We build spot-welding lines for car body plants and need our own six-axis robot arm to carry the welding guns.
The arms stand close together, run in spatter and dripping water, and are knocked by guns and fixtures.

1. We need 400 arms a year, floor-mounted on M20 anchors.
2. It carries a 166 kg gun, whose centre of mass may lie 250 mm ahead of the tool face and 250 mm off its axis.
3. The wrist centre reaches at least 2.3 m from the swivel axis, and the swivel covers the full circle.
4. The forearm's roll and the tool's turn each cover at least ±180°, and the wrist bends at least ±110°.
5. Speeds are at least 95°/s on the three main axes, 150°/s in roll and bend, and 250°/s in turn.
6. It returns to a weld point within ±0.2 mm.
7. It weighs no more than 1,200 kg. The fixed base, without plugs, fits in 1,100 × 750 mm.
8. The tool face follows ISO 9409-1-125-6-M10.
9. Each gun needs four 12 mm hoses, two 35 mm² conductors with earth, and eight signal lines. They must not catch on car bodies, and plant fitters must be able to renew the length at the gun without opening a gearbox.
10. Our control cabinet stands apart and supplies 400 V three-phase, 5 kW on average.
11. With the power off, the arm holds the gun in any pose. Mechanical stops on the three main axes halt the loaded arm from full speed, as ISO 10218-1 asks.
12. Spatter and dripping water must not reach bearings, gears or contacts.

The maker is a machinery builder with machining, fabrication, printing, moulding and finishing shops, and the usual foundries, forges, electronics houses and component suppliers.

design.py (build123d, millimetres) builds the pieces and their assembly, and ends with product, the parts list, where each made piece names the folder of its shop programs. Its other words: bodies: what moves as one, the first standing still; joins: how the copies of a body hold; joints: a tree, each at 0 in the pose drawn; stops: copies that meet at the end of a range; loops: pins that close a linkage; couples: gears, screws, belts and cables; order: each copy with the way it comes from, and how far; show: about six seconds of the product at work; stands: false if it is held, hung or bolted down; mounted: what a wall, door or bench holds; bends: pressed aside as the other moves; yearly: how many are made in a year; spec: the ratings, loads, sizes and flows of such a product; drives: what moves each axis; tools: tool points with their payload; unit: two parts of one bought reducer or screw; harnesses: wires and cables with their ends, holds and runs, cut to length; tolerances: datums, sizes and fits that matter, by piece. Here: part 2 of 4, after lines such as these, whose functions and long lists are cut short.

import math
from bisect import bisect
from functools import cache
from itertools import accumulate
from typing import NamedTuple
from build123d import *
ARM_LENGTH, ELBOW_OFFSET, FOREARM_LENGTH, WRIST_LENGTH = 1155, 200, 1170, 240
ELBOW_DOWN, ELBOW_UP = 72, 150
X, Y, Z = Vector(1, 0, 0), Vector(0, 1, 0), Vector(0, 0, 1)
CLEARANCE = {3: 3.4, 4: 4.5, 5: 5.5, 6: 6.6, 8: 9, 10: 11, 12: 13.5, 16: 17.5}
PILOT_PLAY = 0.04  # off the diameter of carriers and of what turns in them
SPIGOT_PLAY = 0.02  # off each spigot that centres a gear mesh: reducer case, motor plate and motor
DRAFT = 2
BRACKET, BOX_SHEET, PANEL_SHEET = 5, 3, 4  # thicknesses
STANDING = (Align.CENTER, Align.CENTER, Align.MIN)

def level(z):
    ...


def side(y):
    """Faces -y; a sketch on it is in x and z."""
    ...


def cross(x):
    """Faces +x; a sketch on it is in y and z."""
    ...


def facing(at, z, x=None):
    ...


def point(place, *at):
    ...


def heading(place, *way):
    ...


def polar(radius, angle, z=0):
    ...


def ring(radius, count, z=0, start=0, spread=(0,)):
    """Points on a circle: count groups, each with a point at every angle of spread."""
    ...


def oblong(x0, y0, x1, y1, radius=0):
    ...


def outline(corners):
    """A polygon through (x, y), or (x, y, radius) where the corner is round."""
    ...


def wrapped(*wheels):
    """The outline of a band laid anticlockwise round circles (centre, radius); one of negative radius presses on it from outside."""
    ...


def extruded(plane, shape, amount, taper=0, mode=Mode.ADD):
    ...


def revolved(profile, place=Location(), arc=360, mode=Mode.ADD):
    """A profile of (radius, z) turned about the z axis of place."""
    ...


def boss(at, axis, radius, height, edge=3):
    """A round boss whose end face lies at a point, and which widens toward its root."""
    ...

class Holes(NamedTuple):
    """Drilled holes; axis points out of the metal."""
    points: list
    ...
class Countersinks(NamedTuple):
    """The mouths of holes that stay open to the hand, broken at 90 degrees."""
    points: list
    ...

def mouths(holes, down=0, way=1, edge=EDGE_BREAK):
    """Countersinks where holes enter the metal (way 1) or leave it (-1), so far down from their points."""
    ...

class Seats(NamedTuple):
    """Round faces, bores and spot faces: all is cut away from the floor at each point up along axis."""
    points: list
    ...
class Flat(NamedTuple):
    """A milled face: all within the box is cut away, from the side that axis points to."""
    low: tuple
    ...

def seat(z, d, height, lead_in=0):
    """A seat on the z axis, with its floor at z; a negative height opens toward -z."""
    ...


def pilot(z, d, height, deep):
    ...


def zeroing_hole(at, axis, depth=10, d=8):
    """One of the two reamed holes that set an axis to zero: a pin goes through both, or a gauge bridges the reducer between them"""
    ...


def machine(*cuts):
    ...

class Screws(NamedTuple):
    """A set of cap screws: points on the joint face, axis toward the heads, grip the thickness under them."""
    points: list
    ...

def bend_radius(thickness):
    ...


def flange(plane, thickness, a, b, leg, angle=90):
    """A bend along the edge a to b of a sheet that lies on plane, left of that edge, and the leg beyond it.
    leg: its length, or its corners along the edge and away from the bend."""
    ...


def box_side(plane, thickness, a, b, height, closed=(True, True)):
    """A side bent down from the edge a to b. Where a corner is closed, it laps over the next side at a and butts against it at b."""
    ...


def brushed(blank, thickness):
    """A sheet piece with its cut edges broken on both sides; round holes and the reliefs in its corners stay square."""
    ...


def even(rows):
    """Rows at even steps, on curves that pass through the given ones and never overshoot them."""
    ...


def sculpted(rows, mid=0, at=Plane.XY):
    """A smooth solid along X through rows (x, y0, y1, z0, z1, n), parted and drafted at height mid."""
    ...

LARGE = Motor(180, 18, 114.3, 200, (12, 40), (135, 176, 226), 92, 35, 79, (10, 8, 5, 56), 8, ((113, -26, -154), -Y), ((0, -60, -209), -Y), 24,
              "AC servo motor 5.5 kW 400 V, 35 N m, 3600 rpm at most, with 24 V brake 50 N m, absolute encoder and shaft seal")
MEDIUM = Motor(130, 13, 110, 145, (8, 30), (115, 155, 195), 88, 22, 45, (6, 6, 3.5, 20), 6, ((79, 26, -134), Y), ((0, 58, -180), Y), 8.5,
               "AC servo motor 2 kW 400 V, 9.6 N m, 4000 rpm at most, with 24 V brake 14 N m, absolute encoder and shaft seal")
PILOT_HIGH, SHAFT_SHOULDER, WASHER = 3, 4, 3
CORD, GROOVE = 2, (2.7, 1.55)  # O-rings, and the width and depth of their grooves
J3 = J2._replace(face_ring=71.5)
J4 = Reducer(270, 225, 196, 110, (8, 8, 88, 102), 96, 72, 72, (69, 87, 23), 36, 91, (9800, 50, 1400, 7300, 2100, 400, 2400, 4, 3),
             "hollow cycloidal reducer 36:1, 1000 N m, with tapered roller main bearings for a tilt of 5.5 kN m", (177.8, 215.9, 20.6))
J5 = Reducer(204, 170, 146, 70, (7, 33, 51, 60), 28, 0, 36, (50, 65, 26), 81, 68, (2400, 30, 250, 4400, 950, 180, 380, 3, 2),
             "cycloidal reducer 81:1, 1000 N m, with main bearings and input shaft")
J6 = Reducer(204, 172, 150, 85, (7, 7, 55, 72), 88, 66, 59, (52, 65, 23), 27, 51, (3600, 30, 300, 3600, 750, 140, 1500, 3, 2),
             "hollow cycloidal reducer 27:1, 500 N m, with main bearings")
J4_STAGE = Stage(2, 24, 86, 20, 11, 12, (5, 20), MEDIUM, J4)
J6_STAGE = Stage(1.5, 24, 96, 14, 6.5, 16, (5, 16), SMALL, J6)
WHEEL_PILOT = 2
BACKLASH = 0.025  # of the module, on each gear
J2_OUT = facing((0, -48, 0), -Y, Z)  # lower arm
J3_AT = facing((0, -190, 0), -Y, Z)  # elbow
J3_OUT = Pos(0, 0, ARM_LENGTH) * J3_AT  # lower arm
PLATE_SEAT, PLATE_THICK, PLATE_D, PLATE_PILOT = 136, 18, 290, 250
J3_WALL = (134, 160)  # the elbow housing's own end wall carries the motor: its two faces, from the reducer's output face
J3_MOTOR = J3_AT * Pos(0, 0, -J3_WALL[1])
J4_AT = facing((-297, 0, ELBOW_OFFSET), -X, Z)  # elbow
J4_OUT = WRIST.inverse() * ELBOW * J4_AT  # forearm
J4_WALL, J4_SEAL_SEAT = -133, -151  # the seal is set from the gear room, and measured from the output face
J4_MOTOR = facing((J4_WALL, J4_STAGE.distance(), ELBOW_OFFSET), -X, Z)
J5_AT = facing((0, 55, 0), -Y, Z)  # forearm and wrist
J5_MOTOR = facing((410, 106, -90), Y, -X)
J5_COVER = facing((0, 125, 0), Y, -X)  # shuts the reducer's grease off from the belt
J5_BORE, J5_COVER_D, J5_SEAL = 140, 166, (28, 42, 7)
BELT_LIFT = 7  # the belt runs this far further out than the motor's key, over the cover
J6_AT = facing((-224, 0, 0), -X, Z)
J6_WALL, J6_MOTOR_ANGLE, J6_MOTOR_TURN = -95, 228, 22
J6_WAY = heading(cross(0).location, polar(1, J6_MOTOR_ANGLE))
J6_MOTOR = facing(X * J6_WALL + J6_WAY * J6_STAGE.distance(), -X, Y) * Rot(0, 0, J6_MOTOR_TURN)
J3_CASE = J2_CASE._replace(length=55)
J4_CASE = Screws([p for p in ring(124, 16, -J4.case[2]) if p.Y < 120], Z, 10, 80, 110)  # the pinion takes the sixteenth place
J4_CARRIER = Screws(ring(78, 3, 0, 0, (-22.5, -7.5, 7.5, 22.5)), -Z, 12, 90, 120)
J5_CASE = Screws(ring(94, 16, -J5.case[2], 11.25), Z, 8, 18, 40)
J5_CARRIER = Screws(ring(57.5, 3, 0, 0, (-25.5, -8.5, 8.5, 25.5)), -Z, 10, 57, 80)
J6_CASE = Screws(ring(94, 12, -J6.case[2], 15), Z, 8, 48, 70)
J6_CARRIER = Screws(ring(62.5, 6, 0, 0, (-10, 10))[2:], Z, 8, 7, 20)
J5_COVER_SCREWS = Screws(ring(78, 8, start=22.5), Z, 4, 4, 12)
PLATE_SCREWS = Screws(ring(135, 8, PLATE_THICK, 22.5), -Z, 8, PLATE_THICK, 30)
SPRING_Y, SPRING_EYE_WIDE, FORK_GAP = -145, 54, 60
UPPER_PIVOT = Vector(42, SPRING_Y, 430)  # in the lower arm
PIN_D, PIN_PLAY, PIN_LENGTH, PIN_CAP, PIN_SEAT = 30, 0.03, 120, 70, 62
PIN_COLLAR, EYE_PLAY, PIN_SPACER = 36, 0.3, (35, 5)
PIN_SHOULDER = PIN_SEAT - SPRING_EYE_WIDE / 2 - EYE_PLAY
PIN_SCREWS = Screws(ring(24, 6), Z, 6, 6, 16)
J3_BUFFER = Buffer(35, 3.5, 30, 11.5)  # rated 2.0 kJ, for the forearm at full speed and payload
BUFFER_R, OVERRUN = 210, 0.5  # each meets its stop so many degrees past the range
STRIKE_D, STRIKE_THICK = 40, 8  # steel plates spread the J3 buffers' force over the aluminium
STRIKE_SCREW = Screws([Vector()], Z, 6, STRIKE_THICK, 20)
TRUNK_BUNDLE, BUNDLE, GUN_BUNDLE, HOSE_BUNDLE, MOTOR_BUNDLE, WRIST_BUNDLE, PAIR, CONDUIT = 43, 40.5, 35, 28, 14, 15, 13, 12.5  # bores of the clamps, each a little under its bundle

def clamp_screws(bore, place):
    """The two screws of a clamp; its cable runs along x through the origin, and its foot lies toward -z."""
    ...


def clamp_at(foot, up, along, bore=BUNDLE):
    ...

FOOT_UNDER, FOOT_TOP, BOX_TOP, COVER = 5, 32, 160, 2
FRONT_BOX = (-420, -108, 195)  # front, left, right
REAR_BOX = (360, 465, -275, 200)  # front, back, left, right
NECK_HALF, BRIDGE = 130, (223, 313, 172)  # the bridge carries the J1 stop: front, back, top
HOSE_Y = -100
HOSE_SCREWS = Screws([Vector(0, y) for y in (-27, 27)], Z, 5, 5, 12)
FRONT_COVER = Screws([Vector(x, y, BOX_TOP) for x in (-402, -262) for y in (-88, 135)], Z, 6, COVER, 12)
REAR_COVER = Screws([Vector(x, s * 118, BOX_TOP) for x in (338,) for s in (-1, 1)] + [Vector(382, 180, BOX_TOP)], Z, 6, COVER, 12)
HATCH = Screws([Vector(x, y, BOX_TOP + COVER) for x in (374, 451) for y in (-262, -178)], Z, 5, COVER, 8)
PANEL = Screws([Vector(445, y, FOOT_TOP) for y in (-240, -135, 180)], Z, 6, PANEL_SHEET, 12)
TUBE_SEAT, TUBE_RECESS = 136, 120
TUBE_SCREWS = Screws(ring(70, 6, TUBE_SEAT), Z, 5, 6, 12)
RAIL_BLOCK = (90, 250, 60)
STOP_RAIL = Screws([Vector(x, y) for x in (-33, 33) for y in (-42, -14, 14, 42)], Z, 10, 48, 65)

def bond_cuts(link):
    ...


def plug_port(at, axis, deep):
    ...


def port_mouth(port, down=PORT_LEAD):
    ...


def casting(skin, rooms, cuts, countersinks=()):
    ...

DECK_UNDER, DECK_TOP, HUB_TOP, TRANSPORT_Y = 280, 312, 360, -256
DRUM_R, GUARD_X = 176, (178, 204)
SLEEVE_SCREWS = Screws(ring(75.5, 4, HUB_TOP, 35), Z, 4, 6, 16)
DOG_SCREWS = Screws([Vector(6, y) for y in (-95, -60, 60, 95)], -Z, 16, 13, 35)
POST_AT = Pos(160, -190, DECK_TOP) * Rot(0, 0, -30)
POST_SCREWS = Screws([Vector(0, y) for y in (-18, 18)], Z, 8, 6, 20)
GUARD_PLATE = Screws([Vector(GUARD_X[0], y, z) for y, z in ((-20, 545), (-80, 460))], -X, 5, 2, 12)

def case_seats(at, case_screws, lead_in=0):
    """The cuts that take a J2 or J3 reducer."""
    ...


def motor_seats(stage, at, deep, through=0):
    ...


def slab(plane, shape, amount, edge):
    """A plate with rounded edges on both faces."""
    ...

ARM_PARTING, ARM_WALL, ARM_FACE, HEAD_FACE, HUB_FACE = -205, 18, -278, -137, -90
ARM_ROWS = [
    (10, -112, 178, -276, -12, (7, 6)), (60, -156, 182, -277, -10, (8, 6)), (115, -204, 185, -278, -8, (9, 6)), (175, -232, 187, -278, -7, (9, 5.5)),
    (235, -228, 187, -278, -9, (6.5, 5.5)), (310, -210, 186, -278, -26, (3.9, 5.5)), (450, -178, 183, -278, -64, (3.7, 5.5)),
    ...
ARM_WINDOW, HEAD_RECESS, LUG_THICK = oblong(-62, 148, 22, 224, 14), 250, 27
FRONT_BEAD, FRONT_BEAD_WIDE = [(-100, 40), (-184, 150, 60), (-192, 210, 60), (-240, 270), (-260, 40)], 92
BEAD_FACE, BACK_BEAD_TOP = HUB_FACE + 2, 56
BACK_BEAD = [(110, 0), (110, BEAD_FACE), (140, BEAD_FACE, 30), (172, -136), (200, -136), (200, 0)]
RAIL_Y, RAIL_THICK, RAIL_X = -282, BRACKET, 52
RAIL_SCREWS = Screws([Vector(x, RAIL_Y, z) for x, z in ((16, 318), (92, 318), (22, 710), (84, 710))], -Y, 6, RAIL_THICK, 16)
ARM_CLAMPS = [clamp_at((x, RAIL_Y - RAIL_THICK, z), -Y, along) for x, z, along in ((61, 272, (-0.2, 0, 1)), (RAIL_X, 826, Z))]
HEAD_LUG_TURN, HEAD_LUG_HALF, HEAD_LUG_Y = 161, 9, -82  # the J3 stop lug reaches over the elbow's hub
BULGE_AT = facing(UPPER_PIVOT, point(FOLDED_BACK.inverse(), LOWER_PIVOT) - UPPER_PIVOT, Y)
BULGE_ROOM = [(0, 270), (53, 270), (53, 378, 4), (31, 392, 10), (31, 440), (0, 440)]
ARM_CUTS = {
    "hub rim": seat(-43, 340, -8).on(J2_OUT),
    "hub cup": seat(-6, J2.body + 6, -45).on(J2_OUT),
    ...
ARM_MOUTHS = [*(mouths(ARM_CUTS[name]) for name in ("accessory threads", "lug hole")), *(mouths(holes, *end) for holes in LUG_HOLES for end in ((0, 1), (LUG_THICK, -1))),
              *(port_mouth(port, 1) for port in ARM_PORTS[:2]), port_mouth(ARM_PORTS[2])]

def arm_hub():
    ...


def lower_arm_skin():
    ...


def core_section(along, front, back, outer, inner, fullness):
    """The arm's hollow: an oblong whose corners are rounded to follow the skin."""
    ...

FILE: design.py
@cache
def lower_arm_rooms():
    rows = [(s, a + ARM_WALL, b - ARM_WALL, c + ARM_WALL, (d if s < 900 else HEAD_FACE - 3) - ARM_WALL, n) for s, a, b, c, d, n in ARM_ROWS[:13]]
    with BuildPart() as room:
        loft([core_section(*row) for row in even([(-10, *rows[0][1:]), *rows[1:]])[::2]], ruled=True)
        extruded(side(0), FRONT_BEAD, FRONT_BEAD_WIDE, mode=Mode.SUBTRACT)
        extruded(level(BACK_BEAD_TOP), BACK_BEAD, -76, mode=Mode.SUBTRACT)
        # the mouth slants down toward the back, and the back wall is arched over the balancer
        extruded(Plane((0, 0, 66), x_dir=Y, z_dir=(1, 0, -0.3)).offset(-290), [(-84, -150), (-84, 30, 32), (-200, 4, 200), (-300, -2), (-300, -150)], 430)
        extruded(cross(100), [(-84, -80), (-84, 40, 80), (-300, 14), (-300, -80)], 120)
        revolved(BULGE_ROOM, BULGE_AT)
        extruded(side(-250), ARM_WINDOW, 60, DRAFT)
        boss((50, -90, 830), Y, 26, 80, 0)  # core print
        add(arm_hub(), mode=Mode.SUBTRACT)
        revolved([(0, -100), (160, -100), (160, 8), (142, 28), (142, 100), (0, 100)], J3_OUT, mode=Mode.SUBTRACT)
        for way, radius, height in ((1, 44, 70), (-1, 25, 100)):  # bosses for the upper pin
            revolved([(0, 0), (radius, 0), (radius + 6, height), (0, height)], facing(UPPER_PIVOT + Y * way * FORK_GAP / 2, Y * way), mode=Mode.SUBTRACT)
    with BuildPart() as cups:
        for at, deep, grease in ((J2_OUT, 70, 85), (J3_OUT, 100, 66)):
            revolved([(0, 3), (grease - 1, 3), (grease, -3), (118, -3), (119, -9), (139, -9, 3), (137, -deep), (0, -deep)], at)
    with BuildPart() as recess:
        revolved([(0, 28), (HEAD_RECESS / 2 - 4, 28), (HEAD_RECESS / 2 + 1, 33), (HEAD_RECESS / 2 - 1, 100), (0, 100)], J3_OUT)
    return [room.part, *cups.solids(), recess.part]


def make_lower_arm():
    return casting(lower_arm_skin(), lower_arm_rooms(), ARM_CUTS, ARM_MOUTHS)


# ---------------------------------------------------------------- elbow housing
J4_FACE = J4_AT.position.X + J4.case[2]
EAR_Y, EAR_THICK, ELBOW_HUB_R, ROOF, BOX_Y = -102, 24, 173, 358, -25
BARREL_R, HUB_MOUTH, HUB_STOCK = 136, 65, 2  # the hub's mouth is measured from the J3 reducer's output face
DRESS_SCREWS = Screws([Vector(x, EAR_Y, z) for x in (-42, 0) for z in (266, 304)], -Y, 8, 8, 20)
ROOF_SCREWS = Screws([Vector(x, y, ROOF) for x in (-188, -152) for y in (-52, 52)], Z, 6, BRACKET, 16)
BOX_SCREWS = Screws([Vector(x, BOX_Y, z) for x, z in ((-216, -4), (-166, -34), (-166, 4))], Y, 6, BOX_SHEET, 12)
J4_FILLER_ANGLE = -56.25  # midway between two case screws
ELBOW_PORTS = [plug_port(point(J4_AT, polar(BARREL_R, J4_FILLER_ANGLE, -131)), heading(J4_AT, polar(1, J4_FILLER_ANGLE)), 55),
               plug_port((-168, 126, 130), -Z, 52), plug_port((0, -68, -173), -Z, 52)]  # the drains of J4 and J3
ELBOW_MARK = facing((-186, -134, ELBOW_OFFSET), -Y, X)
TOOL_LINE_CLAMP = clamp_at((-168, 180, ELBOW_OFFSET + 20), Y, Z, CONDUIT)
ELBOW_PADS = [Rot(0, HEAD_LUG_TURN + way * (reach + HEAD_LUG_HALF + OVERRUN), 0) * facing((way * (J3_BUFFER.high + STRIKE_THICK), HEAD_LUG_Y, BUFFER_R), X * -way, Z)
              for way, reach in ((-1, ELBOW_UP), (1, ELBOW_DOWN))]  # the J3 stops
BUTTRESS_THICK = 36  # the ear is so thick behind its stop
BUTTRESS_Y = EAR_Y + BUTTRESS_THICK
PAD_ROOT, PAD_ROOT_WIDE = [(-10, -5), (-10, 0), (-37, 0, 13), (-39, 22), (-48, 22), (-48, -5)], 32  # rounds each stop into the hub
SHELF = 177  # carries the gun's lines on the axis of J4, and the leads of the J3 and J4 motors
SHELF_FOOT = Screws([Vector(x, -44, SHELF) for x in (-14, 30)], Z, 8, BRACKET, 20)
SHELF_SCREWS = Screws([Vector(x, BUTTRESS_Y, 233) for x in (-100, -55)], Y, 8, BRACKET, 20)
ELBOW_CUTS = {
    "J3 zero": zeroing_hole((0, HEAD_LUG_Y, ELBOW_HUB_R), Z, 12, 10).on(Rot(0, HEAD_LUG_TURN, 0)),
    "J4 zero": zeroing_hole((-188, 180, ELBOW_OFFSET), Y),
    "chin thread": Holes([Vector(-180, -110, 62)], -Y, 5, 16, 6, 12),
    "zero mark": seat(0, 40, 4, 2).on(ELBOW_MARK),
    **case_seats(J3_AT, J3_CASE, J3.case[2] - HUB_MOUTH),
    "J3 motor pilot": seat(-J3_WALL[1] - 1, LARGE.pilot, 30).on(J3_AT),  # in one set-up with the case pilot
    "J3 motor face": Flat(J3_MOTOR.position - (93, 0, 93), J3_MOTOR.position + (93, 4, 93), Y, 16, HUB_STOCK),
    "J3 motor mouth": pilot(1, LARGE.pilot, -3, 1).on(J3_MOTOR),
    "J3 motor screws": LARGE.screws().tapped(4).on(J3_MOTOR),
    "J4 face": seat(-J4.case[2], 290, 6)._replace(rim=BARREL_R).on(J4_AT),
    "J4 pilot": pilot(-J4.length - 2, J4.body, 30, J4.length + 2 - J4.case[2]).on(J4_AT),
    "J4 screws": J4_CASE.tapped().on(J4_AT),
    "motor face": Flat((J4_WALL, 25, ELBOW_OFFSET - 78), (J4_WALL + 5, 200, ELBOW_OFFSET + 78), X),
    "seal seat": seat(J4_SEAL_SEAT, 85, 12, 8).on(J4_AT),
    "liner bore": seat(J4_SEAL_SEAT - 17, 74, 17).on(J4_AT),
    **motor_seats(J4_STAGE, J4_MOTOR, 58, through=4),
    "roof pads": Flat((-215, -85, ROOF), (-125, 85, ROOF + 5), Z),
    "shelf foot": SHELF_FOOT.tapped(),
    **{f"strike plate {k}": STRIKE_SCREW.tapped().on(at) for k, at in enumerate(ELBOW_PADS, 1)},
    **bond_cuts("elbow"),
    "accessory threads": Holes([*SHELF_SCREWS.at(-BUTTRESS_THICK), Vector(-55, EAR_Y, 195)], -Y, 6.8, BUTTRESS_THICK + 4, 8, 16),
    "shelf": SHELF_SCREWS.tapped(),
    "dress bracket": DRESS_SCREWS.tapped()._replace(depth=26),
    **{f"grease port {k}": port for k, port in enumerate(ELBOW_PORTS)},
    **{name: screws.tapped() for name, screws in (("plug bracket", ROOF_SCREWS), ("junction box", BOX_SCREWS),
                                                   ("clamp", clamp_screws(CONDUIT, TOOL_LINE_CLAMP)))},
}
ELBOW_MOUTHS = [*(mouths(ELBOW_CUTS[name]) for name in ("J3 zero", "J4 zero", "chin thread", "accessory threads")), *map(port_mouth, ELBOW_PORTS)]


@cache
def elbow_housing_skin():
    with BuildPart() as hub:
        revolved([(0, -HUB_MOUTH), (ELBOW_HUB_R, -HUB_MOUTH, 4), (ELBOW_HUB_R, -J3_WALL[1] - HUB_STOCK, 14), (0, -J3_WALL[1] - HUB_STOCK)], J3_AT)
        slab(side(EAR_Y), [(-160, 60), (-160, 317), (16, 319, 12), (44, 290, 14), (32, 255, 14), (-34, 254, 12), (-34, 176, 8), (40, 150), (0, 100)], -EAR_THICK, 5)
        fillet(hub.edges(Select.NEW).filter_by(GeomType.CIRCLE), 8)
    with BuildPart() as chin:
        loft([side(-110) * outline([(-160, -24, 10), (-160, 80, 10), (-212, 72, 16), (-250, 28, 16), (-222, -14, 16)]),
              side(BOX_Y) * outline([(-150, -60, 10), (-150, 80, 10), (-200, 60, 16), (-234, 22, 16), (-228, -30, 16)])])
        fillet(chin.faces().sort_by(Axis.Y)[0].edges(), 6)
    with BuildPart() as skin:
        revolved([(0, J4_FACE - 3), (BARREL_R, J4_FACE - 3), (BARREL_R, J4_WALL + 3, 8), (0, J4_WALL + 3)], facing((0, 0, ELBOW_OFFSET), X, Y))
        slab(cross(-207), oblong(20, ELBOW_OFFSET - 70, 180, ELBOW_OFFSET + 70, 20), 76, 4)  # the motor's pad
        slab(side(-98), [(-206, 150), (-206, 66, 20), (-243, 22, 7), (-152, 22, 7), (-152, 70, 20), (-138, 95, 20), (-138, 150)], -186, 6)
        slab(cross(-205), [(-112, 256), (112, 256), (66, ROOF + 3, 14), (-66, ROOF + 3, 14)], 69, 10)
        add([hub.part, chin.part])
        # a web rounds the corner between the J4 barrel and the drum's end wall, which each swing of J1 bends sideways
        slab(level(25), [(-168, -45), (-94, -45), (-94, -29), (-125, -23, 32), (-134, 26, 40), (-156, 48), (-168, 48)], 108, 2)
        slab(side(-31), [(-70, 140), (-30, SHELF, 6), (46, SHELF, 6), (70, 140)], 26, 2)  # the shelf's pad
        slab(side(BUTTRESS_Y), [(-150, 90), (-150, 252), (-35, 252, 12), (-35, 150)], EAR_THICK, 3)
        slab(Plane(ELBOW_PADS[0]), oblong(-48, -22, 26, 20, 8), -10, 2)
        inner, outer = (point(ELBOW_PADS[1], x, 0) for x in (-48, 30))
        slab(side(EAR_Y - 4), [(-160, 20), (-238, 20, 6), (outer.X, outer.Z, 8), (inner.X, inner.Z)], -56, 3)
        for at in ELBOW_PADS:
            extruded(Plane(at * Rot(90, 0, 0)).offset(-PAD_ROOT_WIDE / 2), PAD_ROOT, PAD_ROOT_WIDE)
    return skin.part


def elbow_housing_rooms():
    with BuildPart() as j3_room:
        revolved([(0, -30), (158, -30), (160, -90), (136, -90), (135, -J3_WALL[0], 14), (53, -J3_WALL[0]), (53, -J3_WALL[1] - 6), (0, -J3_WALL[1] - 6)], J3_AT)
    with BuildPart() as j4_room:
        revolved([(0, -60), (109, -60), (109, -109), (94, -109), (92, -143, 3), (33, -143), (33, -175), (0, -175)], J4_AT)
        revolved([(0, -11), (25, -11), (25, 55, 3), (0, 55)], J4_MOTOR)
    with BuildPart() as dimple:
        revolved([(0, -22), (22, -22, 8), (28, 0), (27, 20), (0, 20)], facing((-208, -110, 28), -Y))
    with BuildPart() as keel:  # makes a box of the beam under the barrel
        extruded(side(130), [(-218, 34, 7), (-163, 34, 10), (-163, 63, 10), (-192, 63, 10)], 180, 0.5)
    with BuildPart() as chin_room:
        extruded(side(BOX_Y + 12), [(-204, -30, 8), (-177, -38, 8), (-177, 14, 8), (-204, 14, 8)], 40, 0.5)
    return [j3_room.part, j4_room.part, dimple.part, keel.part, chin_room.part]


def make_elbow_housing():
    return casting(elbow_housing_skin(), elbow_housing_rooms(), ELBOW_CUTS, ELBOW_MOUTHS)


# ---------------------------------------------------------------- forearm
CHEEK_Y, BELT_FLOOR, BELT_RIM = J5_MOTOR.position.Y, 127, 184
MOTOR_XZ = (J5_MOTOR.position.X, J5_MOTOR.position.Z)
# from the wrist centre, left, right, bottom, top, fullness
FOREARM_ROWS = [
    (20, 107, 133, -108, 108, 6), (120, 106, 138, -115, 116, 6), (220, 100, 146, -140, 126, 5), (320, 56, 152, -166, 134, (4, 4.6)),
    (420, -8, 154, -172, 135, (3.4, 4)), (510, -66, 152, -164, 132, (2.9, 3.6)), (600, -100, 138, -134, 126, 2.4), (680, -106, 118, -114, 116, 2.1),
    (760, -105, 106, -106, 106, 2), (830, -108, 108, -108, 108, 2), (881, -112, 112, -112, 112, 2),
]
FOREARM_ROOM = [(440, 10, 104, -150, 112, 3.2), (520, -34, 104, -142, 116, 2.9), (600, -62, 104, -120, 114, 2.4), (680, -90, 100, -102, 105, 2.1),
                (760, -95, 95, -96, 96, 2), (826, -94, 94, -94, 94, 2)]
OPENING = [(CHEEK_Y - 2, 258, 575, -159, 66), (20, 254, 570, -160, 69), (-55, 250, 575, -162, 73), (-115, 246, 618, -170, 88)]  # y, front, back, bottom, top
WEAR_SCREWS = Screws([Vector(x, 56, z) for x, z in ((505, 48), (540, -50))], -Y, 6, 3, 16)
BELT_LINE = facing((0, BELT_RIM, 0), Y, (MOTOR_XZ[0], 0, MOTOR_XZ[1]))
BELT_SPAN = math.hypot(*MOTOR_XZ)
# The belt case's walls are the ribs that carry the wrist when J4 lays the cheek flat
BELT_CASE = [((0, 0), 104), ((360, -124), 60), ((BELT_SPAN, 0), 66), ((200, 574), -500)]  # at the wrist, under the top beam, at the motor, and its waist
BELT_WALL, BELT_EDGE = 28, 12


def belt_outline(inset=0):
    return wrapped(*((at, radius - inset) for at, radius in BELT_CASE))


BELT_COVER = Screws([belt_outline(BELT_EDGE + 1).wire() @ (k / 10) for k in range(10)], Z, 5, COVER, 12)
BELT_BACK, IDLER_D, IDLER_THROW = 2.4, 80, 4  # turning the idler about its screw takes up or gives 1.5 of belt
IDLER_AT = Pos(182, -40.6, BELT_FLOOR + BELT_LIFT - BELT_RIM)
IDLER_SCREW = Screws([Vector(IDLER_THROW, 0)], Z, 8, 23, 40)
GUIDE_SCREWS = Screws([Vector(x, CHEEK_Y, z) for x, z in ((288, 36), (288, -32))], -Y, 6, BRACKET, 16)
FOREARM_CLAMP = clamp_at((455, CHEEK_Y, 20), -Y, X, WRIST_BUNDLE)
FOREARM_MARK = facing((855, -108, 0), -Y, X)
J5_ZERO = Vector(-112, CHEEK_Y, 0)
FOREARM_PORTS = [plug_port((0, 118, way * 119), Z * way, 52) for way in (1, -1)]  # filler and drain of J5
FOREARM_CUTS = {
    "zero mark": seat(0, 40, 5).on(FOREARM_MARK),
    "clamp screws": clamp_screws(WRIST_BUNDLE, FOREARM_CLAMP).tapped(),
    "root face": seat(-6, 240, -5).on(J4_OUT),
    "root pilot": pilot(0, J4.carrier, -10, 6).on(J4_OUT),
    "liner collar": seat(3, 105, -6).on(J4_OUT),
    "liner seat": seat(40, 70, -40, 37).on(J4_OUT),
    "root screws": J4_CARRIER.tapped().on(J4_OUT),
    "reducer face": seat(-J5.case[2], 250, 6).on(J5_AT),
    "reducer pilot": pilot(-J5.case[3] - 2, J5.body, 16, J5.case[3] + 2 - J5.case[2]).on(J5_AT),
    "input cover seat": seat(0, J5_COVER_D + 2, 62).on(J5_COVER),
    "O-ring recess": seat(-GROOVE[1], J5_BORE + 2 * GROOVE[0], 2).on(J5_COVER),
    "reducer bore": seat(-74, J5_BORE, 16).on(J5_AT),
    "input cover screws": J5_COVER_SCREWS.tapped().on(J5_COVER),
    "reducer screws": J5_CASE.tapped().on(J5_AT),
    "J4 zero": zeroing_hole((FOREARM_MARK.position.X, 110, 0), Y),
    "J5 zero": zeroing_hole(J5_ZERO, -Y, 34),
    "motor face": Flat((340, CHEEK_Y - 4, -158), (478, CHEEK_Y, 45), -Y),
    "guide face": Flat((262, CHEEK_Y - 4, -80), (306, CHEEK_Y, 63), -Y),
    "motor pilot": pilot(PILOT_HIGH + 1, MEDIUM.pilot, -8, PILOT_HIGH + 1).on(J5_MOTOR),
    "pulley bore": seat(24, 66, -24).on(J5_MOTOR),
    "motor screws": MEDIUM.screws().tapped().on(J5_MOTOR),
    "cover face": Flat((-110, BELT_RIM, -165), (490, BELT_RIM + 4, 110), Y),
    "idler seat": seat(0, 46, 3).on(BELT_LINE * IDLER_AT * Pos(IDLER_THROW, 0)),
    "idler screw": IDLER_SCREW.tapped().on(BELT_LINE * IDLER_AT),
    "cover screws": BELT_COVER.tapped().on(BELT_LINE),
    "guide screws": GUIDE_SCREWS.tapped(),
    "fixture holes": Holes([point(BELT_LINE, x, y, BELT_FLOOR - BELT_RIM) for x in (130, 215) for y in (-92, 26)], Y, 6.8, 32, 8, 12),
    "guard screws": WEAR_SCREWS.tapped(),
    **{f"grease port {k}": port for k, port in enumerate(FOREARM_PORTS)},
    **bond_cuts("forearm"),
}
FOREARM_MOUTHS = [*(mouths(FOREARM_CUTS[name]) for name in ("J4 zero", "J5 zero")), *(port_mouth(port, 3) for port in FOREARM_PORTS),
                  Countersinks([J5_ZERO + Y * 25], polar(1, 130), 4, 12)]  # square to the ring's rounded back, where the zeroing hole comes out


@cache
def forearm_skin():
    with BuildPart() as skin:
        add(sculpted(FOREARM_ROWS))
        revolved([(0, CHEEK_Y - 2), (118, CHEEK_Y - 2), (121, CHEEK_Y + 1), (120, 136, 22), (0, 136)], facing((0, 0, 0), Y, X))
        slab(Plane(BELT_LINE).offset(2), belt_outline(), CHEEK_Y + 2 - BELT_RIM, BELT_EDGE)
    return skin.part


@cache
def forearm_rooms():
    with BuildPart() as room:
        # the opening flares toward the left side
        loft([side(y) * outline([(front, low, 70), (back - 66, low, 120), (back + 40, -30, 85), (back - 55, high, 110), (front, high, 12)]) for y, front, back, low, high in OPENING])
        extruded(level(-180), [(420, -50), (420, 4), (492, 4, 40), (524, -50)], 45)  # the lower lip is cut back for the spindle
        add(sculpted(FOREARM_ROOM))
        loft([cross(x) * outline(oblong(*corners, 10)) for x, corners in ((295, (94, 82, 124, 110)), (370, (58, 80, 120, 116)), (460, (18, 80, 108, 116)))], ruled=True)
        revolved([(0, -45), (31, -45), (31, 42), (46, 57), (0, 57)], J4_OUT)
        for at in WEAR_SCREWS.points:
            revolved([(0, 0), (9, 0), (12, 60), (0, 60)], facing(at, Y), mode=Mode.SUBTRACT)
    with BuildPart() as belt_room:
        extruded(Plane(BELT_LINE).offset(6), belt_outline(BELT_WALL), BELT_FLOOR - BELT_RIM - 6)
        revolved([(0, -BELT_LIFT), (22, -BELT_LIFT), (20, 2), (0, 2)], BELT_LINE * IDLER_AT * Pos(IDLER_THROW, 0), mode=Mode.SUBTRACT)
        revolved([(0, 98), (66, 98), (66, 130), (0, 130)], facing((0, 0, 0), Y, X))
    return [room.part, belt_room.part]


def make_forearm():
    return casting(forearm_skin(), forearm_rooms(), FOREARM_CUTS, FOREARM_MOUTHS)


# ---------------------------------------------------------------- wrist body
J6_FACE, PAD_Y = J6_AT.position.X + J6.case[2], -116
WRIST_ROWS = [(J6_FACE - 2, -103, 103, -103, 103, 2), (-145, -105, 103, -104, 102, 2.15), (-120, -110, 100, -106, 98, (2.4, 3.4)), (J6_WALL + 2, -114, 94, -107, 94, (2.8, 5))]
CUP_FLOOR = 31  # the gun's lines pass between it and the J6 motor
# The neck joins barrel and cup over their whole height, and wraps round the J5 reducer: x, left, right, half height, corner
WRIST_NECK = [(-160, 20, 76, 56, 20), (-112, 20, 102, 86, 26), (-94, 18, 102, 96, 22), (-80, CUP_FLOOR + 1, 102, 101, 20),
              (-45, CUP_FLOOR + 1, 100, 112, 14), (5, CUP_FLOOR + 2, 78, 110, 14)]
SIDE_SCREWS = Screws([Vector(-82, PAD_Y, z) for z in (4, 52)], -Y, 6, BRACKET, 16)
WRIST_PORTS = [plug_port((-128, 0, 100), Z, 28), plug_port((-128, 25, -104), -Z, 34)]

WRIST_CUTS = {
    "reducer face": seat(-J6.case[2], 220, 4).on(J6_AT),
    "reducer pilot": pilot(-J6.case[3] - 2, J6.body, 24, J6.case[3] + 2 - J6.case[2]).on(J6_AT),
    "wheel room": seat(-115, 152, 44).on(J6_AT),
    "reducer screws": J6_CASE.tapped().on(J6_AT),
    "motor face": Flat((J6_WALL, -130, -135), (J6_WALL + 4, 2, -9), X, 6),
    "seal seat": seat(-123, 80, 10, 8).on(J6_AT),
    "liner bore": seat(-134, 68, 14).on(J6_AT),
    **motor_seats(J6_STAGE, J6_MOTOR, 42, through=4),
    "cup rim": seat(-23, J5.d + 4, -30).on(J5_AT),
    "cup": seat(-4, J5.body + 6, -22).on(J5_AT),
    "cup pilot": pilot(0, J5.carrier, -8, 4).on(J5_AT),
    "cup screws": J5_CARRIER.tapped(2).on(J5_AT),
    "J5 zero": zeroing_hole(J5_ZERO - Y * 3, Y, 13),
    "J6 zero": zeroing_hole((-154, 0, 103), Z),
    "side plate": SIDE_SCREWS.tapped(),
    **bond_cuts("wrist"),
    "fixture holes": Holes([Vector(WRIST_ROWS[-1][0], y, z) for y, z in ((-54, 24), (-14, 58), (11, -60))], X, 6.8, 26, 8, 12),
    **{f"grease port {k}": port for k, port in enumerate(WRIST_PORTS)},
}


@cache
def wrist_body_skin():
    with BuildPart() as skin:
        add(sculpted(WRIST_ROWS))
        revolved([(0, CUP_FLOOR), (111, CUP_FLOOR, 16), (118, 80, 3), (0, 80)], facing((0, 0, 0), Y, X))
        loft([cross(x) * outline(oblong(left, -half, right, half, corner)) for x, left, right, half, corner in WRIST_NECK], ruled=True)
        loft([Pos(J6_WAY * -inward) * J6_MOTOR * Pos(0, 0, z) * outline(oblong(-half, -half, half, half, corner))
              for z, half, corner, inward in ((-1, 46, 14, 0), (20, 45, 16, 0), (47, 31, 28, 2), (70, 24, 22, 22))], ruled=True)
        slab(level(-7), [(-166, -56, 5), (-114, PAD_Y, 8), (-70, PAD_Y, 5), (-70, -94, 8), (-96, -82, 8), (-96, -56, 8)], 83, 4)
    return skin.part


def wrist_body_rooms():
    with BuildPart() as gear_room:
        revolved([(0, -30), (82, -30), (82, -71), (73, -71), (73, -112), (30, -112), (30, -148), (0, -148)], J6_AT)
    with BuildPart() as cup:
        revolved([(0, -2), (69, -2), (70, -6), (84, -6), (84, -25), (101, -25), (101, -60), (0, -60)], J5_AT)
    return [gear_room.part, cup.part]


def make_wrist_body():
    return casting(wrist_body_skin(), wrist_body_rooms(), WRIST_CUTS)


# ---------------------------------------------------------------- J1 stop
DOG_HALF = 28
# The dog pushes a slider along the rail until it meets one of two soft steel tubes. A tube stays elastic to 90 kN, where the drive gives 34.
# In an overrun it folds at about 185 kN over 33 mm, which takes 6.1 kJ where the loaded arm at full reach and speed brings 5.6, and is then renewed
SLIDER_TRAVEL, SLIDER_FOOT, SLIDER_POST = 46, (50, 68, 17), (40, 28, 85)  # width, length and height
CRUSH_D, CRUSH_WALL, CRUSH_LONG, CRUSH_HIGH = 38, 4.5, 54, 42
TROUGH_END = SLIDER_TRAVEL + SLIDER_POST[1] / 2 + CRUSH_LONG
CRUSH_TUBES = [facing((0, way * TROUGH_END, CRUSH_HIGH), Y * -way, X) for way in (-1, 1)]  # in the rail
ROLL_PIN_D, ROLL_PIN_FROM_END = 8, 12
CRUSH_HOLE = Holes([Vector(CRUSH_D / 2, 0, ROLL_PIN_FROM_END)], X, ROLL_PIN_D, CRUSH_D + 1)
DOG_CUTS = {
    "seat": Flat((-40, -125, 0), (40, 125, 3), Z),
    "gate stub": Flat((31, -26, -17), (60, 26, 3), Z),
    "spot faces": DOG_SCREWS.spot_faced(9),
    "screw holes": DOG_SCREWS.cleared(),
}


def stop_dog_skin():
    with BuildPart() as skin:
        extruded(level(2), [(-28, -44, 20), (-10, -114, 14), (26, -114, 14), (32, -44, 20), (32, 44, 20), (26, 114, 14), (-10, 114, 14), (-28, 44, 20)], -18, DRAFT)
        extruded(level(-10), oblong(-22, -DOG_HALF - 2, 26, DOG_HALF + 2, 6), -66, DRAFT)
        fillet(skin.edges(Select.NEW), 4)
    return skin.part


def make_stop_dog():
    return casting(stop_dog_skin(), [], DOG_CUTS)


SLOT, TROUGH = SLIDER_POST[0] / 2 + 0.6, SLIDER_FOOT[0] / 2 + 0.3  # half widths; between the tubes' pockets the rail laps over the slider's foot
RAIL_CUTS = {
    "channel": Flat((-TROUGH, -TROUGH_END - 6, 0), (TROUGH, TROUGH_END + 6, SLIDER_FOOT[2] + 0.3), -Z, 8),
    "slot": Flat((-SLOT, -66, SLIDER_FOOT[2]), (SLOT, 66, RAIL_BLOCK[2]), Z, 8),
    **{f"tube pocket {k}": Flat((-TROUGH, y, SLIDER_FOOT[2]), (TROUGH, y + CRUSH_LONG + 2, RAIL_BLOCK[2]), Z, 8) for k, y in enumerate((-TROUGH_END, TROUGH_END - CRUSH_LONG - 2), 1)},
    "counterbores": STOP_RAIL.spot_faced(RAIL_BLOCK[2] - STOP_RAIL.grip),
    "screw holes": STOP_RAIL.cleared(),
    "pin holes": Holes([point(at, RAIL_BLOCK[0] / 2, 0, ROLL_PIN_FROM_END) for at in CRUSH_TUBES], X, ROLL_PIN_D, RAIL_BLOCK[0] + 1),
}


def slider_cuts(way):
    """What is milled off the slider from one side, as far as its middle."""
    (wide, long, foot), (post_wide, post_long, high) = SLIDER_FOOT, SLIDER_POST
    (x0, x1), (x2, x3) = (sorted((way * inner, way * wide / 2)) for inner in (post_wide / 2, -0.5))
    hand, clear = "outer" if way > 0 else "inner", long / 2 + 7
    return {f"{hand} cheek": Flat((x0, -clear, foot), (x1, clear, high + 7), X * way, 6),
            **{f"{hand} flank {k}": Flat((x2, y0, foot), (x3, y1, high + 7), X * way, 6) for k, (y0, y1) in enumerate(((-clear, -post_long / 2), (post_long / 2, clear)), 1)}}


SLIDER_BLOCK, SLIDER_CUTS = (*SLIDER_FOOT[:2], SLIDER_POST[2]), {**slider_cuts(1), **slider_cuts(-1)}


def make_stop_slider():
    with BuildPart() as part:
        Box(*SLIDER_BLOCK, align=STANDING)
        machine(*SLIDER_CUTS.values())
    return part.part


def make_crush_tube():
    return turned(oblong(CRUSH_D / 2 - CRUSH_WALL, 0, CRUSH_D / 2, CRUSH_LONG), CRUSH_HOLE)


def make_stop_rail():
    with BuildPart() as part:
        Box(*RAIL_BLOCK, align=STANDING)
        machine(*RAIL_CUTS.values())
    return part.part


# ---------------------------------------------------------------- turned pieces
def steps(outside, inside=(), edge=0.5):
    """The section of a turned piece from its steps (diameter, from, to), with every outer corner chamfered."""
    bore = inside or [(0, outside[0][1], outside[-1][2])]
    corners = [Vector(d / 2, z) for d, *ends in outside for z in ends] + [Vector(d / 2, z) for d, *ends in bore for z in ends][::-1]
    profile = []
    for before, at, after in zip(corners[-1:] + corners, corners, corners[1:] + corners[:1]):
        proud = at.X > 0 and (at - before).cross(after - at).Z > 0 and min((at - before).length, (after - at).length) > 2 * edge
        profile += [at + (p - at).normalized() * edge for p in (before, after)] if proud else [at]
    return [(p.X, p.Y) for p in profile]


def led_in(profile, end, off):
    """The section with a cone of 25 degrees that leads a lip seal on at one end, 1 or -1, and takes off so much of the diameter."""
    tip = max(end * z for _, z in profile)
    near = sorted((corner for corner in profile if tip - end * corner[1] < 2), reverse=True)
    radius = near[0][0]
    cone = {near[0]: (radius, end * (tip - round(off / 2 / math.tan(math.radians(25)), 1))), near[1]: (radius - off / 2, end * tip)}
    return [cone.get(corner, corner) for corner in profile]


def turned(profile, *cuts):
    with BuildPart() as part:
        revolved(profile)
        if cuts:
            machine(*cuts)
    return part.part


SPACER_RING = steps([(PIN_SPACER[0], 0, PIN_SPACER[1])], [(PIN_D + 0.2, 0, PIN_SPACER[1])], 0.3)
CABLE_TUBE = led_in(steps([(159.8, TUBE_SEAT, TUBE_SEAT + 6), (120, TUBE_SEAT + 6, HUB_TOP + 8)],
                          [(TUBE_RECESS, TUBE_SEAT, TUBE_SEAT + GROOVE[1]), (110, TUBE_SEAT + GROOVE[1], HUB_TOP + 8)], 1.5), 1, 5.5)
SLEEVE = steps([(168, HUB_TOP, 388), (170, 388, 515)], [(124, HUB_TOP, HUB_TOP + 6), (162, HUB_TOP + 6, 515)], 1)
MOTOR_PLATE = steps([(PLATE_D, 0, PLATE_THICK), (PLATE_PILOT - SPIGOT_PLAY, PLATE_THICK, PLATE_THICK + 5)], [(LARGE.pilot, 0, PLATE_THICK + 5)])
MOTOR_PLATE_CUTS = {"screw holes": PLATE_SCREWS.cleared(), "motor screws": Holes(LARGE.screws().points, -Z, 10.2, 32, 12, 28)}
INPUT_COVER = steps([(J5_BORE - PILOT_PLAY, -4, 0), (J5_COVER_D, 0, J5_COVER_SCREWS.grip), (144, J5_COVER_SCREWS.grip, 9)],
                    [(134, -4, 1), (J5_SEAL[1], 1, 1 + J5_SEAL[2]), (34, 1 + J5_SEAL[2], 9)], 0.4)
J4_LINER = led_in(steps([(70, -170, 0.3), (104, 0.3, 3), (70.09, 3, 34)], [(62, -170, 34)], 1), -1, 4)  # the carrier shuts its collar in
FLANGE_FACE = WRIST_LENGTH + J6_AT.position.X
J6_MOUTH = -128.5
J6_LINER = led_in(steps([(64 - PILOT_PLAY, J6_MOUTH, 0.1), (95, 0.1, 2.5), (64.09, 2.5, 8)], [(56, J6_MOUTH, 8)], 1), -1, 4)  # the flange shuts its collar in
# The tool face has the 125 circle, six M10 threads, 10 H7 pin hole, 80 H7 centring recess and 160 rim of ISO 9409-1-125-6-M10.
# The recess is clear to its depth of 8.
TOOL_FLANGE = steps([(171, -4, 7), (160, 7, FLANGE_FACE)],
                    [(J6.carrier, -4, 0), (96, 0, 2.5), (64 + 2 * GROOVE[0], 2.5, 2.5 + GROOVE[1]), (64, 2.5 + GROOVE[1], 8), (80, 8, FLANGE_FACE)])
TOOL_FLANGE_CUTS = {
    "counterbores": J6_CARRIER.spot_faced(FLANGE_FACE - J6_CARRIER.grip)._replace(d=14),
    "screw holes": J6_CARRIER.cleared(),
    "tool threads": Holes(ring(62.5, 6, FLANGE_FACE, 30), Z, 8.5, 22, 10, 19),
    "recess holes": Holes(ring(36, 4, 8, 60), Z, 4, 2.5),
    "pin hole": Holes(ring(62.5, 1, FLANGE_FACE), Z, 10, 11, reamed=True),
}


def pin_blank(stock=0):
    return steps([(PIN_D - PIN_PLAY + stock, -PIN_LENGTH, -PIN_SHOULDER), (PIN_COLLAR - PIN_PLAY + stock, -PIN_SHOULDER, 0), (PIN_CAP, 0, PIN_SCREWS.grip)], edge=0.6 + stock / 2)


def make_pin_spacer():
    return turned(SPACER_RING)


def make_balancer_pin():
    return turned(pin_blank(), PIN_SCREWS.cleared())


def make_cable_tube():
    return turned(CABLE_TUBE, TUBE_SCREWS.cleared())


def make_cable_sleeve():
    return turned(SLEEVE, SLEEVE_SCREWS.cleared())


def make_motor_plate():
    return turned(MOTOR_PLATE, *MOTOR_PLATE_CUTS.values())


def make_j5_input_cover():
    return turned(INPUT_COVER, J5_COVER_SCREWS.cleared())


def make_j4_liner():
    return turned(J4_LINER)


def make_j6_liner():
    return turned(J6_LINER)


def make_mouth_ring():
    """Rounds the mouth of the J6 liner, over which J5 bends the gun's lines"""
    return turned([(27.95, 12), (27.95, 0), (29.8, 0), (29.8, -5), (25.5, -5, 4), (25.5, 4, 10), (27, 12)])


def make_tool_flange():
    return turned(TOOL_FLANGE, *TOOL_FLANGE_CUTS.values())


# ---------------------------------------------------------------- pinions and centre wheels
# The steel is hardened and tempered to 300 HB before it is cut, and the teeth are finish-hobbed from the ground bore, so that no quench distorts them.
def tooth_gaps(module, teeth):
    """The gaps of a 20 degree involute gear that has a tooth on +x."""
    pitch = module * teeth / 2
    base, root, tip = pitch * math.cos(math.radians(20)), pitch - 1.25 * module, pitch + 1.2 * module

    def flank(r, way):
        roll = math.acos(min(base / r, 1))
        half = (math.pi / 2 + BACKLASH) / teeth + math.tan(roll) - roll - math.tan(math.radians(20)) + math.radians(20)
        return polar(r, way * math.degrees(half))

    with BuildSketch() as gap:
        with BuildLine():
            for way in (-1, 1):
                ThreePointArc(flank(max(base, root), way), flank(pitch, way), flank(tip, way))
                if base > root:
                    Line(flank(root, way), flank(base, way))
            for r in (root, tip):
                Line(flank(r, -1), flank(r, 1))
        make_face()
    return [Rot(0, 0, 360 * (k + 0.5) / teeth) * gap.face() for k in range(teeth)]


def pinion_blank(stage, stock=0):
    end, bore = stage.motor.shaft_length + 0.5, stage.motor.shaft
    start = end - stage.width - 2
    return steps([(round(1.6 * bore), SHAFT_SHOULDER, start), (stage.module * (stage.pinion + 2), start, end)], [(bore - stock, SHAFT_SHOULDER, end)], 0.4)


def wheel_blank(stage, stock=0):
    sun, top = stage.reducer.sun, stage.width - WHEEL_PILOT
    return steps([(stage.module * (stage.wheel + 2), -WHEEL_PILOT, top)],
                 [(sun - stock, -WHEEL_PILOT, 0), (stage.reducer.bore, 0, stage.web), (sun + 22, stage.web, top)], 0.4)


def keyway_to(motor):
    return motor.shaft / 2 + motor.key[1] - motor.key[2] + 0.3


def make_pinion(stage):
    with BuildPart() as part:
        revolved(pinion_blank(stage))
        extrude(tooth_gaps(stage.module, stage.pinion), 100, dir=Z, mode=Mode.SUBTRACT)
        extruded(level(0), oblong(0, -stage.motor.key[0] / 2, keyway_to(stage.motor), stage.motor.key[0] / 2), 100, mode=Mode.SUBTRACT)
    return part.part


def make_wheel(stage):
    with BuildPart() as part:
        revolved(wheel_blank(stage))
        machine(stage.screws().cleared())
        extrude([Pos(0, 0, -5) * gap for gap in tooth_gaps(stage.module, stage.wheel)], 50, dir=Z, mode=Mode.SUBTRACT)
    return part.part


# ---------------------------------------------------------------- sheet metal
SKIRT = BOX_TOP - COVER - FOOT_TOP - 1
PANEL_OUT = REAR_BOX[1]
# Bulkhead housings with one lever, which swings up into free air: size 24B has its screws at 130 x 32 round a cut-out of 112 x 35, and size 6B at 70 x 32 round 52 x 35
SOCKET_PITCH = {"Motor socket-1": 130, "Weld socket-1": 130, "Signal socket-1": 70}
SOCKETS = {name: facing((PANEL_OUT, y, 124), X, Y) for name, y in zip(SOCKET_PITCH, (120, -50, -220))}  # in one row, 50 or more apart


def socket_screws(name):
    return Screws([Vector(s * SOCKET_PITCH[name] / 2, y) for s in (-1, 1) for y in (-16, 16)], Z, 4, 4, 8)


SOCKET_SCREWS = [socket_screws(name).on(at) for name, at in SOCKETS.items()]
PLUG_WALL = 16
COUPLERS = {f"{kind}-{k}": facing((PLUG_WALL, y, z), X, Y) for kind, z in (("Power coupler", 439), ("Coupler", 398)) for k, y in enumerate((-76, -30), 1)}
USER_SOCKET = facing((PANEL_OUT, 35, 66), X, Y)
COUPLER_SCREWS = Screws(ring(20, 2, start=45), Z, 3, 3, 8)
JUNCTION = (-238, -148, -95, 20, 113)  # front, bottom, back, top, depth
LID_SCREWS = Screws(BOX_SCREWS.at(JUNCTION[4]), Y, 6, COVER, 12)
TERMINALS_AT = facing((-160, BOX_Y + BOX_SHEET, -85), Y, X)
TERMINAL_FIXING = Screws([Vector(x, 0) for x in (-38, 38)], Z, 4, 6, 16)
TERMINAL_STUDS = Seats(TERMINAL_FIXING.at(-BOX_SHEET), Z, TERMINAL_FIXING.d, BOX_SHEET).on(TERMINALS_AT)
GROMMET_AT = Pos(-124, 58, JUNCTION[3] - BOX_SHEET)
OUTLET = facing((-204, BOX_Y + JUNCTION[4] + COVER, -48), Y, X)  # for valves and sensors on the elbow
POST_CLAMP = POST_AT * clamp_at((36, 0, 145), X, Y)
DRESS_WEB, DRESS_OUT = -78, -298
DRESS_CLAMP = clamp_at((-74, DRESS_OUT, 194), -Y, Z)
HOSE_BLOCK, HOSE_PITCH = (30, 42), 17  # length along the hoses, and width
HOSE_PORTS = Seats(ring(HOSE_PITCH / math.sqrt(2), 4, start=45), Z, 8, HOSE_BLOCK[0]).on(facing((-HOSE_BLOCK[0] / 2, 0, HOSE_BLOCK[1] / 2 + 3), X, Y))
HOSE_GROMMET_AT = facing((PANEL_OUT - PANEL_SHEET, HOSE_Y, 68), X)
SHELF_WALL, UNION_HIGH = 42, 332  # the gun's lines are coupled on this wall of the shelf, so that the length through the wrist is renewed alone
GUN_SOCKET = (50, 73, 43)
GUN_SOCKET_AT = facing((15, SHELF_WALL, UNION_HIGH), Y, X)
GUN_SOCKET_SCREWS = Screws([Vector(0, y) for y in (-43, 43)], Z, 5, 5, 12)
GUN_HOSES_AT = facing((85, SHELF_WALL - BRACKET, UNION_HIGH), -Y, X)
UNION_SCREWS = [GUN_SOCKET_SCREWS.on(GUN_SOCKET_AT), HOSE_SCREWS.on(GUN_HOSES_AT)]
GUN_CLAMP = clamp_at((95, -6, SHELF + BRACKET), Z, X, GUN_BUNDLE)
MOTOR_CLAMP = clamp_at((210, 22, SHELF + BRACKET), Z, Y, MOTOR_BUNDLE)
SHELF_TAPS = [clamp_screws(GUN_BUNDLE, GUN_CLAMP), clamp_screws(MOTOR_BUNDLE, MOTOR_CLAMP), *UNION_SCREWS]
LEAD_CLAMP = clamp_at((-28, -36, 71), -Z, X, PAIR)
ROOF_CLAMP = clamp_at((-122, 30, ROOF + BRACKET), Z, X, WRIST_BUNDLE)
GUIDE_X, GUIDE_Y = 264, -60
GUIDE_WINDOW, LINER_WALL, LINER_FLANGE = (-44, -54, 56, 40), 3, 7
LINER_SCREWS = Screws([Vector(GUIDE_X, y, z) for y, z in ((-24, 49), (-24, -63), (66, -7))], -X, 5, LINER_FLANGE, 12)
GUIDE_COVER_SCREWS = Screws([Vector(290, GUIDE_Y, z) for z in (49, -54)], -Y, 6, COVER, 8)
GUIDE_CLAMP = clamp_at((288, GUIDE_Y + BRACKET, 8), Y, X, PAIR)
CLINCH_SHANK = 6.4  # of an M5 self-clinching nut
CLINCHED = Seats(HATCH.at(-COVER), Z, CLINCH_SHANK, COVER)


def battery_box_blank():
    front, left, right = (v + 2 * COVER * s for v, s in zip(FRONT_BOX, (1, 1, -1)))
    back = -246
    with BuildPart() as part:
        extruded(level(BOX_TOP), [(front, left), (-212, left), (-212, 60), (back, 60), (back, right), (front, right)], COVER)
        Cylinder(236, 200, align=STANDING, mode=Mode.SUBTRACT)
        box_side(level(BOX_TOP), COVER, (front, right - 1), (front, left + 1), SKIRT)
        flange(level(BOX_TOP), COVER, (front + 1, left), (-214, left), [(0, 0), (201, 0), (181, SKIRT - 12), (172, SKIRT), (-5, SKIRT), (-5, 1), (0, 1)], -90)
        box_side(level(BOX_TOP), COVER, (back - 1, right), (front + 1, right), SKIRT, (False, True))
        machine(FRONT_COVER.cleared())
    return part.part


def make_battery_box():
    return brushed(battery_box_blank(), COVER)


def connector_box_blank():
    front, back, left, right = (v + 2 * COVER * s for v, s in zip(REAR_BOX, (1, 0, 1, -1)))
    neck, relief = BRIDGE[1] + 4, NECK_HALF + 6
    with BuildPart() as part:
        extruded(level(BOX_TOP), [(front, left), (back, left), (back, right), (front, right), (front, relief), (front + 3, relief), (front + 3, NECK_HALF),
                                  (neck, NECK_HALF, 3), (neck, -NECK_HALF, 3), (front + 3, -NECK_HALF), (front + 3, -relief), (front, -relief)], COVER)
        for a, b in (((front + 1, left), (back, left)), ((back, right), (front + 1, right)), ((front, right - 1), (front, relief)), ((front, -relief), (front, left + 1))):
            box_side(level(BOX_TOP), COVER, a, b, SKIRT, [x < back and abs(y) > relief for x, y in (a, b)])
        extruded(level(BOX_TOP), oblong(384, -254, 441, -186, 6), COVER, mode=Mode.SUBTRACT)
        machine(REAR_COVER.cleared(), CLINCHED)
    return part.part


def make_connector_box():
    return brushed(connector_box_blank(), COVER)


def make_hatch():
    with BuildPart() as part:
        extruded(level(BOX_TOP + COVER), oblong(364, -271, 461, -169, 4), COVER)
        machine(HATCH.cleared())
    return part.part


PANEL_TAPS = [*SOCKET_SCREWS, COUPLER_SCREWS.on(USER_SOCKET)]


def connector_panel_blank():
    edge, left, right = PANEL_OUT - 2 * PANEL_SHEET, REAR_BOX[2] + 5, REAR_BOX[3] - 5
    with BuildPart() as part:
        extruded(level(FOOT_TOP), oblong(435, left, edge, right), PANEL_SHEET)
        flange(level(FOOT_TOP), PANEL_SHEET, (edge, left), (edge, right), SKIRT - 2 * PANEL_SHEET + 1)
        for name, at in SOCKETS.items():
            half = SOCKET_PITCH[name] / 2 - 9
            extruded(Plane(at), oblong(-half, -17.5, half, 17.5, 3), -PANEL_SHEET, mode=Mode.SUBTRACT)
        machine(PANEL.cleared(), seat(0, 27, -PANEL_SHEET).on(USER_SOCKET), seat(0, HOSE_BUNDLE + 8, PANEL_SHEET).on(HOSE_GROMMET_AT), *(s.tapped() for s in PANEL_TAPS))
    return part.part


def make_connector_panel():
    return brushed(connector_panel_blank(), PANEL_SHEET)


def make_guard_plate():
    with BuildPart() as part:
        extruded(cross(GUARD_X[0]), [(-4, 590, 6), (-40, 590, 30), (-110, 490, 120), (-110, 440, 6), (-50, 440, 20), (-4, 530, 20)], -GUARD_PLATE.grip)
        machine(GUARD_PLATE.cleared())
    return part.part


def make_cable_post():
    with BuildPart() as part:
        extruded(level(0), [(-22, -32, 6), (24, -32), (24, 32), (-22, 32, 6)], POST_SCREWS.grip)
        flange(level(0), POST_SCREWS.grip, (24, -32), (24, 32), [(0, 0), (64, 0), (64, 25), (50, 60, 20), (50, 174, 5), (14, 174, 5), (14, 60, 20), (0, 25)])
        machine(POST_SCREWS.cleared(), clamp_screws(BUNDLE, POST_AT.inverse() * POST_CLAMP).tapped())
    return part.part


TIES = (348, 385, 524, 667)


def cable_rail_blank():
    with BuildPart() as part:
        extruded(side(RAIL_Y), [(18, 250, 6), (114, 250, 6), (106, 332, 6), (RAIL_X + 10, 332, 6), (RAIL_X + 10, 696, 6), (96, 696, 6), (94, 858, 6), (11, 858, 6),
                                (11, 696, 6), (RAIL_X - 10, 696, 6), (RAIL_X - 10, 332, 6), (2, 332, 6), (2, 286, 6)], RAIL_THICK)
        with BuildSketch(side(RAIL_Y)):
            with Locations([(at.X, at.Z) for at in RAIL_SCREWS.points[2:]]):
                SlotOverall(11, CLEARANCE[RAIL_SCREWS.d], rotation=90)
        extrude(amount=RAIL_THICK, mode=Mode.SUBTRACT)
        machine(RAIL_SCREWS.cleared(), *(clamp_screws(BUNDLE, at).tapped() for at in ARM_CLAMPS))
    return part.part


def make_cable_rail():
    return brushed(cable_rail_blank(), RAIL_THICK)


DRESS_TAPS = [clamp_screws(BUNDLE, DRESS_CLAMP)]


def make_dress_bracket():
    t = DRESS_SCREWS.grip
    low, high, inner, outer, drop = 260, 298, EAR_Y - t - bend_radius(t), DRESS_OUT + t + bend_radius(t), 32
    with BuildPart() as part:
        extruded(cross(DRESS_WEB), [(outer, low - drop), (outer + 8, low - drop, 12), (outer + 36, low, 20), (inner, low),
                                    (inner, high), (outer + 32, high, 20), (outer + 4, high - drop, 8), (outer, high - drop)], t)
        flange(cross(DRESS_WEB), t, (inner, low), (inner, high), [(0, 0), (38, 0), (38, 6), (57, 6, 3), (57, 72, 4), (-7, 72, 4), (-7, 6, 3), (0, 6)])
        flange(cross(DRESS_WEB), t, (outer, high - drop), (outer, low - drop),
               [(0, 0), (38, 0), (38, 3), (48, 3, 4), (48, -101, 6), (106, -101, 6), (106, -19, 14), (154, 5, 8), (44, 106, 20), (0, 92, 14)], -90)
        machine(DRESS_SCREWS.cleared(), *(s.tapped() for s in DRESS_TAPS))
    return part.part


PLUG_BRACKET_TAPS = [COUPLER_SCREWS.on(at) for at in COUPLERS.values()] + [clamp_screws(WRIST_BUNDLE, ROOF_CLAMP)]


def make_plug_bracket():
    edge = PLUG_WALL - 2 * BRACKET
    with BuildPart() as part:
        extruded(level(ROOF), [(-202, -66, 5), (-140, -66, 20), (-62, -122, 20), (64, -122, 5), (64, -108, 5), (edge - 6, -108), (edge - 6, -102),
                               (edge, -102), (edge, -4), (-110, -4, 8), (-110, 66, 5), (-202, 66, 5)], BRACKET)
        flange(level(ROOF), BRACKET, (edge, -102), (edge, -4), [(0, 0), (98, 0), (98, 96, 5), (0, 96, 5)])
        machine(ROOF_SCREWS.cleared(), *(seat(0, 27, -BRACKET).on(at) for at in COUPLERS.values()), *(s.tapped() for s in PLUG_BRACKET_TAPS))
    return part.part


def line_shelf_blank():
    edge, wall = BUTTRESS_Y + 2 * BRACKET, SHELF_WALL - 2 * BRACKET
    with BuildPart() as part:
        extruded(level(SHELF), [(-112, edge), (-45, edge), (-45, -53), (60, -53, 20), (112, -44, 20), (240, 10, 4), (240, wall - 1, 4), (106, wall - 1), (106, wall), (-14, wall),
                                (-14, wall - 8), (-112, -44, 20)], BRACKET)
        flange(level(SHELF), BRACKET, (-112, edge), (-45, edge), [(0, 0), (67, 0), (67, 58, 5), (0, 58, 5)])
        flange(level(SHELF), BRACKET, (106, wall), (-14, wall), [(0, 0), (120, 0), (120, 198, 6), (60, 198, 20), (0, 180, 6)])
        machine(SHELF_SCREWS.cleared(), SHELF_FOOT.cleared(), *(s.tapped() for s in SHELF_TAPS))
    return part.part


def make_line_shelf():
    return brushed(line_shelf_blank(), BRACKET)


def make_junction_box():
    front, bottom, back, top = (v + 2 * BOX_SHEET * s for v, s in zip(JUNCTION, (1, 1, -1, -1)))
    floor = side(BOX_Y + BOX_SHEET)
    with BuildPart() as part:
        extruded(floor, oblong(front, bottom, back, top), BOX_SHEET)
        for a, b in (((front + 1, bottom), (back - 1, bottom)), ((back, bottom + 1), (back, top - 1)), ((back - 1, top), (front + 1, top)), ((front, top - 1), (front, bottom + 1))):
            box_side(floor, BOX_SHEET, a, b, JUNCTION[4] - 2 * BOX_SHEET)
        machine(BOX_SCREWS.cleared(), TERMINAL_STUDS, seat(0, 20, BOX_SHEET).on(GROMMET_AT))
    return part.part


def make_junction_lid():
    with BuildPart() as part:
        extruded(side(BOX_Y + JUNCTION[4] + COVER), oblong(*JUNCTION[:4], 4), COVER)
        machine(LID_SCREWS.cleared(), seat(0, 27, -COVER).on(OUTLET), COUPLER_SCREWS.on(OUTLET).tapped())
    return part.part


def belt_cover_blank():
    with BuildPart() as part:
        extruded(level(0), belt_outline(BELT_EDGE / 2), COVER)
        machine(BELT_COVER.cleared())
    return part.part


def make_belt_cover():
    return brushed(belt_cover_blank(), COVER)


GUIDE_TAPS = [clamp_screws(PAIR, GUIDE_CLAMP), LINER_SCREWS, GUIDE_COVER_SCREWS]


def guide_window(inset=0):
    return oblong(*(v + inset * s for v, s in zip(GUIDE_WINDOW, (1, 1, -1, -1))), 24 - inset)


def make_cable_guide():
    low, high, inner, outer = -72, 58, CHEEK_Y - 2 * BRACKET, GUIDE_Y + 2 * BRACKET
    with BuildPart() as part:
        extruded(cross(GUIDE_X), oblong(outer, low, inner, high), BRACKET)
        extruded(cross(GUIDE_X), guide_window(), BRACKET, mode=Mode.SUBTRACT)
        flange(cross(GUIDE_X), BRACKET, (inner, low), (inner, high), 28)
        flange(cross(GUIDE_X), BRACKET, (outer, high), (outer, low), 40)
        machine(GUIDE_SCREWS.cleared(), Seats(GUIDE_SCREWS.at(CHEEK_Y - GUIDE_Y), Y, 11, BRACKET), *(s.tapped() for s in GUIDE_TAPS))
    return part.part


def make_guide_liner():
    """Lines the guide's window, so that the gun's lines slide on round polyamide edges"""
    with BuildPart() as part:
        extruded(cross(GUIDE_X), oblong(-50, -71, 74, 57, 12), -LINER_FLANGE)
        extruded(cross(GUIDE_X), guide_window(0.4), BRACKET + 4)
        extruded(cross(GUIDE_X - LINER_FLANGE), guide_window(LINER_WALL), LINER_FLANGE + BRACKET + 4, mode=Mode.SUBTRACT)
        for end, radius in ((0, 6), (-1, 2)):
            fillet(part.faces().sort_by(Axis.X)[end].inner_wires()[0].edges(), radius)
        machine(LINER_SCREWS.cleared())
    return part.part


def make_guide_cover():
    with BuildPart() as part:
        extruded(side(GUIDE_Y), oblong(275, -72, 314, 58, 2), COVER)
        machine(GUIDE_COVER_SCREWS.cleared())
    return part.part
